We keep hearing from people who make flowers out of silk and leather that their iron tips end up loose in a drawer, scratched and mixed up. I'd like us to sell a desk stand with a starter set of nine tips: seven balls for cupping petals, a hook for curling edges and a blunt knife for veins. The smallest ball should be 2.5 mm or less and the largest at least 22 mm. The smallest needs its size marked on it. Give the stand thirty places so the set can grow. The tips go into the usual 40 W flower iron, which takes a 6 mm round shank 20 mm deep and clamps it with a side screw.

It shouldn't take more than 220 x 100 mm of desk or stand higher than 120 mm with the tips in, and it has to stay under 1 kg complete for posting. Tips come out one-handed with a straight lift, dozens of times a day for years, without chipping the finish. They go back cold. In their places they should stand within 2 degrees of upright and never touch each other. The stand mustn't tip over on a 15 degree slope, and a 30 N tug on a jammed tip mustn't pull any of it apart. In use the iron runs at about 200 °C and people lean on a tip with up to 30 N, straight or sideways. Even the heaviest tip should reach 150 °C within five minutes.

We'd make about 150 sets a year. It's a middle-priced craft product that should look at home on a tidy desk, with our mark on the front. We're a small workshop with the usual metalworking, woodworking and finishing equipment, and we can send out for casting, moulding, plating, laser cutting, pressing and heat treatment.

**Design reasoning**

## What the tips ask of the stand

The iron fixes one size: every tip has a 6 mm round shank, plain for at least its first 20 mm. Three demands then drive the rest.

- **Crowding.** Thirty places must fit in 220 x 100 mm, and two large balls may stand side by side.
- **Leaning.** A loose shank leans, and a ball 60 mm up multiplies the play.
- **Heat.** A 25 mm brass ball weighs about 68 g and stores 26 J/K, all of which must pass through a 6 mm shank.

The load cases are 30 N on a working end, along the shank or across it, and a 30 N tug on a jammed tip.

## Thirty places on a small desk

| Choice | Option | Result |
|---|---|---|
| Body | Solid aluminium | 714 cm³ x 2.7 = 1.9 kg; too heavy |
| | Two sheet plates on posts | Light enough, but needs posts and fixings, and thin hole edges rub the shanks |
| | **Solid ash** | 714 cm³ x 0.69 = 493 g, one piece |
| Pattern | Square grid, 25 mm between rows | Block 103 mm deep with the same edges, 104.5 mm with the badge; too deep |
| | **Staggered rows of 8, 7, 8 and 7** | Same nearest distance in 94 mm |
| Socket | Bare hole in wood | The varnished edge chips and the hole wears |
| | **Lined with a brass eyelet** | Metal guides metal, and the flange hides the drilled edge |

The pitch along a row is 25 mm and the rows are 22 mm apart, so diagonal neighbours are √(12.5² + 22²) = 25.3 mm apart. Rows 20 mm apart would save 6 mm of depth and about 33 g. But if the user moved the two largest balls to diagonal neighbours, their gap would be 1.5 mm upright and almost nothing when they lean together, and at the worst tolerances they would touch. With 22 mm the gap is 3.2 mm, and about 1.8 mm is left when they lean. The block is 200 x 94 x 40 mm. Its bores are 8 mm across and 22 mm deep, with 18 mm of wood beneath.

## Keeping top-heavy tips upright

Each shank stands on the floor of its bore and is guided by the eyelet. The eyelet's bore is 6.2 mm, and its straight part is 13 mm long. The lean is therefore 0.2/13, or 0.9 degrees.

The 20 and 25 mm balls stand next to each other with a gap of 2.9 mm. If they lean together, about 1.5 mm is left. A 6 mm barrel would cut that to about 0.5 mm, so the barrel is 12 mm long.

The barrel is 8.1 mm across in the 8 mm bore. Pressing it in squeezes the wood, and a straight knurl helps it bite. Lifting a free tip puts almost no pull on it. But ash shrinks and swells, which may loosen the grip, and a tug on a jammed tip could then draw the eyelet out. The eyelets are therefore glued with epoxy as well as pressed in: 30 N over about 280 mm² of barrel is only 0.1 MPa.

## Getting heat into a large ball

Balls up to 6 mm are turned in one piece from 6 mm rod. Turning the largest tip in one piece from 25 mm bar would take about 320 g of brass for a tip of about 80 g. It would also be slow to heat: 32 mm of brass shank outside the iron has 9.8 K/W, which gives 5.5 minutes to 150 °C even before losses.

The four larger balls are therefore separate heads on stems. With a copper stem the resistance is 0.032/(355 x 28.3 x 10⁻⁶) = 3.2 K/W. The same sum then gives about 2 minutes, before losses, the seat and the iron's limited power. The 20 mm head also gets copper, and the 10 mm head shares its stem pattern. The light 8 mm head stays on brass.

Soft solder is too close to its melting point at 200 °C, and brazing would soften half-hard copper. The heads are screwed on, with thread locker rated to 340 °C on the stud only. The seat stays dry, carries the push and passes the heat.

- **M4 joints:** 0.6 N m gives about 0.6/(0.2 x 0.004) = 750 N. The seat stays shut up to about 0.82 N m of bending; 30 N across the largest ball makes 30 x 12.1 = 0.36 N m.
- **M3 joint:** 0.4 N m gives about 670 N, or 160 MPa of tension in the 2.3 mm relief, plus torsion.
- **Collars:** the 8 and 10 mm heads have collars of 1.8 and 1 mm. Without them the drill would break through the crown. With them 0.9 and 0.8 mm remain.

## Slender ends that take a push

The smallest ball is 2 mm on a neck of about 1.3 mm that widens at once into a taper. With 30 N across it, the stress peaks 2.3 mm behind the ball's centre, where the taper is 1.67 mm thick: about 150 MPa. Half-hard C360 yields at about 310 MPa cold; its hot strength and fatigue have yet to be checked. The ball's size is to be stamped on a flat that starts 22 mm from the foot, clear of the iron; the figure isn't in the model yet.

The hook tapers and curves 36 degrees aside to a rounded point. With 30 N across the point it reaches about 140 MPa where it is 1.9 mm thick. The knife is 2.4 mm thick between its faces, with a rounded edge that presses without cutting. Both are of C260 brass, which can be bent and hammered cold.

## Pieces and how they are made

| Piece | No. | Material | Process and what it asks |
|---|---|---|---|
| Block | 1 | Ash | Routed from planed board and drilled, stained and varnished; stock cutter radii, flat-bottomed bores |
| Eyelet | 30 | Brass C360 | Turned from bar, tumbled, polished; 4,500 a year without drawing dies; a lead-in and a 0.3 mm land on the flange |
| Badge | 1 | Brass C260 | Cut from 2 mm sheet, polished; sits in a 0.5 mm recess |
| Ball tips 2, 4.5 and 6 mm | 3 | Brass C360 | Turned from 6 mm rod, a flat milled on the smallest and stamped, polished; necks that the tool can reach |
| Heads 8, 10, 20 and 25 mm | 4 | Brass C360 | Turned, drilled and tapped; flat seat, room for the tap's lead |
| Short stem | 1 | Brass C360 | Turned from 6 mm rod; relief behind the thread |
| Medium stem (2), long stem (1) | 3 | Copper C145 | As the short stem |
| Hook | 1 | Brass C260 | Taper turned, rod bent, point ground, polished |
| Knife | 1 | Brass C260 | Rod bent and hammered flat, ground, polished |

Rod, bar, sheet, board, thread locker, glue, stain and varnish are bought in.

## Order of assembly

1. Machine, sand, stain and varnish the block, and let it cure before any brass goes on.
2. Degrease the thirty eyelets, put a thin film of epoxy on each barrel, clear of its lower end, and press them in until their flanges seat. Wipe round the flanges and let the epoxy cure.
3. Glue the badge into its recess.
4. Put locker on each stud, screw on the head and let it cure.
5. Try a 6 mm pin in every socket, then stand the tips in place.

## Check against the brief

| Target | Verdict |
|---|---|
| Thirty places, nine tips | Met |
| Smallest ball up to 2.5 mm, with its size marked; largest at least 22 mm | Sizes met: 2 mm and 25 mm. Marking open: the flat is drawn, the stamped figure must be added |
| 220 x 100 x 120 mm | Met: about 201 x 95.5 x 105 mm, with the end ball leaning out |
| Under 1 kg | Met unpacked: 576 g stand + 227 g tips = 803 g; the packing, not chosen yet, must stay under 197 g |
| 6 mm iron, 20 mm deep | Met: every shank is fully round to at least 22 mm, apart from its foot chamfer |
| Straight lift, years of use without chipping | Lift met: 23.5 mm frees a tip; wear to be tested |
| Within 2 degrees of upright | Met: 0.9 degrees, 1.0 for the smallest tip because of its flat; about 1.5 at the worst tolerances |
| Tips never touch | Met for these nine tips in any places: leaning together at the worst tolerances, the two largest balls keep about 0.6 mm in a row and 0.9 mm diagonally, less any error in the bores' places, which needs a tolerance. A second 25 mm ball would touch the first in a neighbouring place, so the two must stand apart |
| 15 degree slope | Met: the centre of gravity is about 33 mm up and 37 mm behind the front edge, so it tips near 48 degrees |
| 30 N tug | To be tested |
| 30 N push at 200 °C | Not yet shown: the smallest ball's 150 MPa and the hook's 140 MPa must be checked against hot yield, creep and fatigue; how well the joints stay tight in the heat is to be tested, and the largest ball's needs about 330 N of its 750 N |
| 150 °C in five minutes | Estimated at about 2 minutes before losses; to be tested |
| Middle price | Not costed |
| Looks, mark on the front | The badge gives the mark its place, but the mark itself has yet to be drawn on it; looks to be judged on a sample |

These weak spots remain:

- The bore floors are bare wood, so a tip put back hot will brown them. The brief has tips go back cold, so the floors stay bare.
- Only weight holds the tips, so they fall out if the stand is turned over. The packing must be designed to hold them in the post.

design.py (build123d, millimetres) builds the pieces and their assembly, and ends with product, the parts list, where each made piece names the folder of its shop programs. Its other words: bodies: what moves as one, the first standing still; joins: how the copies of a body hold; joints: a tree, each at 0 in the pose drawn; loose: taken away before the rest moves; order: each copy with the way it comes from, and how far; show: about six seconds of the product at work; yearly: how many are made in a year; spec: the ratings, loads, sizes and flows of such a product.

FILE: design.py
"""Ash stand with thirty brass-rimmed sockets and nine tips for a flower iron."""
from collections import namedtuple
from math import radians, sqrt, tan

from build123d import *


# Block
LENGTH, WIDTH, HEIGHT = 200, 94, 40
CORNER_R, TOP_R, BOTTOM_R = 5, 5, 1.5
ROWS = (8, 7, 8, 7)  # sockets in each row, from the badge side
PITCH, ROW_PITCH = 25, 22  # the two largest balls also stay apart as diagonal neighbours
BORE_D, BORE_DEPTH = 8, 22  # flat-bottomed

# Eyelet
EYELET_BORE, MOUTH = 6.2, 0.5  # a tip leans about 1 degree, so the large balls stay apart
FLANGE_D, FLANGE_TOP_D, FLANGE_H, FLANGE_LAND = 10, 8, 1.5, 0.3
BARREL_D, BARREL_L = BORE_D + 0.1, 12  # pressed and glued into the wood
LEAD_L, LEAD_DROP = 1, 0.3  # lead-in of the barrel

# Badge
BADGE_X, BADGE_Z = 77, HEIGHT / 2
RECESS_D, RECESS_DEPTH = 20.5, 0.5  # room for the cut edge and for the wood to shrink
BADGE_D, BADGE_T, BADGE_R = RECESS_D - 0.5, 2, 0.4

# Tips: heights are from the foot of the shank
SHANK_D = 6  # drawn rod, h9, for the 6 mm socket of a flower iron
FOOT_CHAMFER = 0.5

BallTip = namedtuple("BallTip", "d centre neck_d taper_from")
SMALL_TIP = BallTip(2, 56, 1.3, 36)
MEDIUM_TIP = BallTip(4.5, 54, 3.4, 36)
LARGE_TIP = BallTip(6, 47.5, 3.8, 37.5)
NECK_R = 0.2
FLAT_DEPTH, FLAT_FROM, FLAT_TO = 0.7, 22, 31.5  # the smallest tip's pad, clear of the iron

Thread = namedtuple("Thread", "d pitch drill stud relief_d")
M3 = Thread(3, 0.5, 2.5, 5, 2.3)
M4 = Thread(4, 0.7, 3.3, 6, 3)
RELIEF_W, DRILL_POINT = 1.2, 140
THREAD_MOUTH = 0.1  # chamfer that keeps the tap's burr off a head's seat
SEAM = 0.15  # broken edge of a stem's shoulder

Stem = namedtuple("Stem", "length thread")
SHORT_STEM, MEDIUM_STEM, LONG_STEM = Stem(46.5, M3), Stem(50, M4), Stem(52, M4)

Head = namedtuple("Head", "d collar thread tapped drilled")  # depths leave room for a tap's lead of 2.5 pitches
HEAD_8, HEAD_10 = Head(8, 1.8, M3, 6.3, 7.1), Head(10, 1, M4, 7.5, 8.6)
HEAD_20, HEAD_25 = Head(20, 0, M4, 9, 12), Head(25, 0, M4, 9, 12)
COLLAR_R = 1

HOOK_STEP_Z, HOOK_STEP_D = 49, 5.8
HOOK_BEND_Z, HOOK_BEND_R, HOOK_BEND = 72, 20, 36
HOOK_DS = (3.1, 2.8, 2.4, 1.9, 1.2)  # at even steps along the bend
HOOK_POINT_R = 0.5

BLADE_FROM, BLADE_POINT_R = 52, 0.4
BLADE_T = 0.4 * SHANK_D  # the rod's end as it is hammered flat
WEDGE_TO, WEDGE_ANGLE, WEDGE_R = 65, 5, 80  # both faces run out into the round shank
BLADE = (  # sections: (x, z) on the edge, (x, z) on the back, and the thickness that rounds them
    ((-3, 60), (3.3, 58), 5.4),
    ((-3.2, 68), (4.8, 67), 4.4),
    ((-2.4, 77), (6.5, 74), 3.6),
    ((0.3, 83.2), (7.8, 78), 2.8),
    ((5.2, 86.4), (9.6, 82.3), 1.8),
    ((10.9, 87), (11.7, 86.2), 1),
)

PLACES = {  # where each tip stands: row, place in the row, and how it is turned
    "small ball": (0, 1, -48), "medium ball": (0, 2, 0), "large ball": (0, 3, 0),
    "ball 8": (0, 4, 0), "ball 10": (0, 5, 0), "ball 20": (0, 6, 0), "ball 25": (0, 7, 0),
    "hook": (1, 1, 90), "knife": (2, 3, -45),
}
LIFT = BORE_DEPTH + FLANGE_H + 6.5  # a tip's foot is then clear of its eyelet
ON_FLOOR = (Align.CENTER, Align.CENTER, Align.MIN)


def socket(row, place):
    """Centre of a socket; every row is centred on the block, which staggers them."""
    return (place - (ROWS[row] - 1) / 2) * PITCH, (row - (len(ROWS) - 1) / 2) * ROW_PITCH


SOCKETS = [socket(row, place) for row, count in enumerate(ROWS) for place in range(count)]


def drop(ball_d, neck_d):
    """How far under its centre a ball meets its neck."""
    return sqrt(ball_d**2 - neck_d**2) / 2


def drill_point(d):
    return d / 2 / tan(radians(DRILL_POINT / 2))


def make_block():
    with BuildPart() as block:
        with BuildSketch():
            RectangleRounded(LENGTH, WIDTH, CORNER_R)
        extrude(amount=HEIGHT)
        fillet(block.edges().group_by(Axis.Z)[-1], TOP_R)
        fillet(block.edges().group_by(Axis.Z)[0], BOTTOM_R)
        with Locations(*[(x, y, HEIGHT) for x, y in SOCKETS]):
            Hole(BORE_D / 2, BORE_DEPTH)
        with BuildSketch(Plane.XZ.offset(WIDTH / 2)):
            with Locations((BADGE_X, BADGE_Z)):
                Circle(RECESS_D / 2)
        extrude(amount=-RECESS_DEPTH, mode=Mode.SUBTRACT)
    return block.part


def make_eyelet():
    # The barrel is straight-knurled to bite into the wood, and is drawn plain
    bore, barrel, flange = EYELET_BORE / 2, BARREL_D / 2, FLANGE_D / 2
    with BuildPart() as eyelet:
        with BuildSketch(Plane.XZ):
            Polygon((bore, -BARREL_L), (barrel - LEAD_DROP, -BARREL_L), (barrel, LEAD_L - BARREL_L),
                    (barrel, 0), (flange, 0), (flange, FLANGE_LAND), (FLANGE_TOP_D / 2, FLANGE_H),
                    (bore + MOUTH, FLANGE_H), (bore, FLANGE_H - MOUTH), align=None)
        revolve(axis=Axis.Z)
    return eyelet.part


def make_badge():
    with BuildPart() as badge:
        Cylinder(BADGE_D / 2, BADGE_T, align=ON_FLOOR)
        fillet(badge.edges().sort_by(Axis.Z)[-1], BADGE_R)
    return badge.part


def shank(length):
    with BuildPart() as rod:
        Cylinder(SHANK_D / 2, length, align=ON_FLOOR)
        chamfer(rod.edges().sort_by(Axis.Z)[0], FOOT_CHAMFER)
    return rod.part


def ball_profile(d, centre, neck_d, start, neck_r):
    """Half section of a ball on a neck that rises from the shank's diameter at z = start."""
    neck = (neck_d / 2, centre - drop(d, neck_d))
    with BuildSketch() as half:
        with BuildLine():
            Polyline((0, centre + d / 2), (0, start), (SHANK_D / 2, start), neck)
            ThreePointArc(neck, (d / 2, centre), (0, centre + d / 2))
        make_face()
        fillet(half.vertices().sort_by_distance(neck)[0], neck_r)
    return half.sketch


def ball_tip(tip):
    with BuildPart() as piece:
        add(shank(tip.taper_from))
        with BuildSketch(Plane.XZ):
            add(ball_profile(*tip, NECK_R))
        revolve(axis=Axis.Z)
    return piece.part


def make_small_ball_tip():
    with BuildPart() as piece:
        add(ball_tip(SMALL_TIP))
        with BuildSketch(Plane.XZ.offset(SHANK_D / 2)):
            with Locations((0, FLAT_FROM)):
                Rectangle(SHANK_D, FLAT_TO - FLAT_FROM, align=(Align.CENTER, Align.MIN))
        extrude(amount=-FLAT_DEPTH, mode=Mode.SUBTRACT)
    return piece.part


def make_medium_ball_tip():
    return ball_tip(MEDIUM_TIP)


def make_large_ball_tip():
    return ball_tip(LARGE_TIP)


def stem(size):
    thread = size.thread
    with BuildPart() as piece:
        add(shank(size.length))
        chamfer(piece.edges().sort_by(Axis.Z)[-1], SEAM)
        with Locations((0, 0, size.length)):
            Cylinder(thread.relief_d / 2, RELIEF_W, align=ON_FLOOR)
        with Locations((0, 0, size.length + RELIEF_W)):
            Cylinder(thread.d / 2, thread.stud - RELIEF_W, align=ON_FLOOR)
        chamfer(piece.edges().sort_by(Axis.Z)[-1], (thread.d - thread.relief_d) / 2)
    return piece.part


def make_short_stem():
    return stem(SHORT_STEM)


def make_medium_stem():
    return stem(MEDIUM_STEM)


def make_long_stem():
    return stem(LONG_STEM)


def ball_head(head):
    """The seat, at z = 0, is screwed dry against a stem's shoulder, and passes the heat: 0.4 N m on M3, 0.6 N m on M4."""
    thread, centre = head.thread, head.collar + drop(head.d, SHANK_D)
    with BuildPart() as piece:
        with BuildSketch(Plane.XZ):
            if head.collar:
                add(ball_profile(head.d, centre, SHANK_D, 0, COLLAR_R))
            else:
                with Locations((0, centre)):
                    Circle(head.d / 2)
                Rectangle(head.d, head.d, align=Align.MIN, mode=Mode.INTERSECT)
        revolve(axis=Axis.Z)
        with BuildSketch(Plane.XZ):
            Rectangle(thread.d / 2, head.tapped, align=Align.MIN)
            Polygon((0, 0), (thread.drill / 2, 0), (thread.drill / 2, head.drilled),
                    (0, head.drilled + drill_point(thread.drill)), align=None)
        revolve(axis=Axis.Z, mode=Mode.SUBTRACT)
        chamfer(piece.edges().group_by(Axis.Z)[0].sort_by(SortBy.RADIUS)[0], THREAD_MOUTH)
    return piece.part


def make_head_8():
    return ball_head(HEAD_8)


def make_head_10():
    return ball_head(HEAD_10)


def make_head_20():
    return ball_head(HEAD_20)


def make_head_25():
    return ball_head(HEAD_25)


def make_hook():
    with BuildPart() as hook:
        add(shank(HOOK_STEP_Z))
        with Locations((0, 0, HOOK_STEP_Z)):
            Cone(HOOK_STEP_D / 2, HOOK_DS[0] / 2, HOOK_BEND_Z - HOOK_STEP_Z, align=ON_FLOOR)
        for i, d in enumerate(HOOK_DS):
            angle = HOOK_BEND * i / (len(HOOK_DS) - 1)
            place = Pos(HOOK_BEND_R, 0, HOOK_BEND_Z) * Rot(Y=angle) * Pos(X=-HOOK_BEND_R)
            with BuildSketch(Plane(place)):
                Circle(d / 2)
        loft()
        fillet(hook.faces().filter_by(GeomType.PLANE).sort_by(Axis.Z)[-1].edges(), HOOK_POINT_R)
    return hook.part


def make_knife():
    """Between its flat faces the blade is bevelled to a blunt edge that presses veins into silk without cutting it."""
    with BuildPart() as knife:
        add(shank(BLADE_FROM))
        with BuildSketch(Plane.XY.offset(BLADE_FROM)):
            Circle(SHANK_D / 2)
        for (x0, z0), (x1, z1), thickness in BLADE:
            edge, back = Vector(x0, 0, z0), Vector(x1, 0, z1)
            across = back - edge
            with BuildSketch(Plane((edge + back) / 2, across, across.cross(Vector(0, 1, 0)))):
                Ellipse(across.length / 2, thickness / 2)
        loft()
        fillet(knife.faces().filter_by(GeomType.PLANE).sort_by(Axis.Z)[-1].edges(), BLADE_POINT_R)
        size, half = knife.part.bounding_box().size, BLADE_T / 2
        side = [(half + WEDGE_TO * tan(radians(WEDGE_ANGLE)), 0), (half, WEDGE_TO), (half, size.Z + 1)]
        with BuildSketch(Plane.YZ) as faces:
            Polygon(*side, *[(-y, z) for y, z in reversed(side)], align=None)
            fillet(faces.vertices().group_by(Axis.Y)[1], WEDGE_R)
        extrude(amount=size.X, both=True, mode=Mode.INTERSECT)
    return knife.part


def standing(tip, up=0):
    """A tip on the floor of its socket, or its head so far above that floor."""
    row, place, turn = PLACES[tip]
    return Location((*socket(row, place), HEIGHT - BORE_DEPTH + up), (0, 0, turn))


if __name__ == "__main__":
    eyelet, medium_stem = make_eyelet(), make_medium_stem()
    assembly = Compound(children=[
        Location((0, 0, 0)) * make_block(),  # Block-1
        *[Location((x, y, HEIGHT)) * eyelet for x, y in SOCKETS],  # Eyelet
        Location((BADGE_X, RECESS_DEPTH - WIDTH / 2, BADGE_Z), (90, 0, 0)) * make_badge(),  # Badge-1
        standing("small ball") * make_small_ball_tip(),  # Small ball tip-1
        standing("medium ball") * make_medium_ball_tip(),  # Medium ball tip-1
        standing("large ball") * make_large_ball_tip(),  # Large ball tip-1
        standing("ball 8") * make_short_stem(),  # Short stem-1
        standing("ball 8", up=SHORT_STEM.length) * make_head_8(),  # Head 8-1
        standing("ball 10") * medium_stem,  # Medium stem-1
        standing("ball 10", up=MEDIUM_STEM.length) * make_head_10(),  # Head 10-1
        standing("ball 20") * medium_stem,  # Medium stem-2
        standing("ball 20", up=MEDIUM_STEM.length) * make_head_20(),  # Head 20-1
        standing("ball 25") * make_long_stem(),  # Long stem-1
        standing("ball 25", up=LONG_STEM.length) * make_head_25(),  # Head 25-1
        standing("hook") * make_hook(),  # Hook-1
        standing("knife") * make_knife(),  # Knife-1
    ])

TIPS = {
    "small ball": ["Small ball tip-1"],
    "medium ball": ["Medium ball tip-1"],
    "large ball": ["Large ball tip-1"],
    "ball 8": ["Short stem-1", "Head 8-1"],
    "ball 10": ["Medium stem-1", "Head 10-1"],
    "ball 20": ["Medium stem-2", "Head 20-1"],
    "ball 25": ["Long stem-1", "Head 25-1"],
    "hook": ["Hook-1"],
    "knife": ["Knife-1"],
}
EYELETS = [f"Eyelet-{i + 1}" for i in range(len(SOCKETS))]
UP = [0, 0, 1]
WORKING_PUSH = 30  # newtons


def made(folder, material="brass C360", finish="brass", **more):
    return {"folder": folder, "material": material, "finish": finish, **more}


def stud(size):
    thread = size.thread
    return [{"male": True, "d": thread.d, "pitch": thread.pitch,
             "from": [0, 0, size.length + RELIEF_W], "to": [0, 0, size.length + thread.stud]}]


def tapped(head):
    thread = head.thread
    return [{"male": False, "d": thread.d, "pitch": thread.pitch, "from": [0, 0, 0], "to": [0, 0, head.tapped]}]


def tip_steps(name, copies):
    """A head is screwed on its stem before the tip goes into its socket."""
    if len(copies) == 1:
        return [{"put": copies, "from": UP, "travel": LIFT}]
    return [{"group": name, "steps": [{"put": copies[:1]}, {"put": copies[1:], "from": UP, "travel": M4.stud + 2}]},
            {"put": ["@" + name], "from": UP, "travel": LIFT}]


product = {
    "name": "Stand with flower iron tips",
    "yearly": 150,
    "pieces": {
        "Block": made("block", "ash", "walnut"),  # ash, stained walnut brown under its varnish
        "Eyelet": made("eyelet"),
        "Badge": made("badge", "brass C260"),
        "Small ball tip": made("small_ball_tip"),
        "Medium ball tip": made("medium_ball_tip"),
        "Large ball tip": made("large_ball_tip"),
        "Short stem": made("short_stem", threads=stud(SHORT_STEM)),
        # The red stems feed the heavy heads with heat. Half-hard tellurium copper C145, as for soldering bits
        "Medium stem": made("medium_stem", "copper", "copper", threads=stud(MEDIUM_STEM)),
        "Long stem": made("long_stem", "copper", "copper", threads=stud(LONG_STEM)),
        "Head 8": made("head_8", threads=tapped(HEAD_8)),
        "Head 10": made("head_10", threads=tapped(HEAD_10)),
        "Head 20": made("head_20", threads=tapped(HEAD_20)),
        "Head 25": made("head_25", threads=tapped(HEAD_25)),
        "Hook": made("hook", "brass C260"),
        "Knife": made("knife", "brass C260"),
    },
    "bodies": {"stand": ["Block-1", "Badge-1", *EYELETS], **TIPS},
    "joins": [["Badge-1", "Block-1", "glue"],
              # Each eyelet is pressed in with epoxy on its barrel
              *[[copy, "Block-1", "press"] for copy in EYELETS],
              # Each head is locked on its stud by a high-temperature thread locker (rated to 340 C)
              *[[*copies, "glue"] for copies in TIPS.values() if len(copies) == 2]],
    "joints": [{"name": f"lift {name}", "type": "turn-slide", "on": "stand", "moves": name,
                "at": [*socket(row, place), HEIGHT], "axis": UP, "range": {"slide": [0, LIFT]}, "loose": True}
               for name, (row, place, _) in PLACES.items()],
    "order": [
        {"put": ["Block-1"]},
        {"put": EYELETS, "from": UP, "travel": BARREL_L + 2},
        {"put": ["Badge-1"], "from": [0, -1, 0], "travel": 5},
        *[step for name, copies in TIPS.items() for step in tip_steps(name, copies)],
    ],
    "show": [{"move": {f"lift {name}.slide": height}, "seconds": 1}
             for name in ("knife", "ball 20", "small ball") for height in (LIFT, 0)],
    "spec": {
        "size": [LENGTH, WIDTH + BADGE_T - RECESS_DEPTH, None],
        # The working push acts on a tip in the iron; it is put on each tip where it stands
        "loads": [{"on": copies[-1], "newtons": WORKING_PUSH, "way": [0, 0, -1]} for copies in TIPS.values()],
    },
}
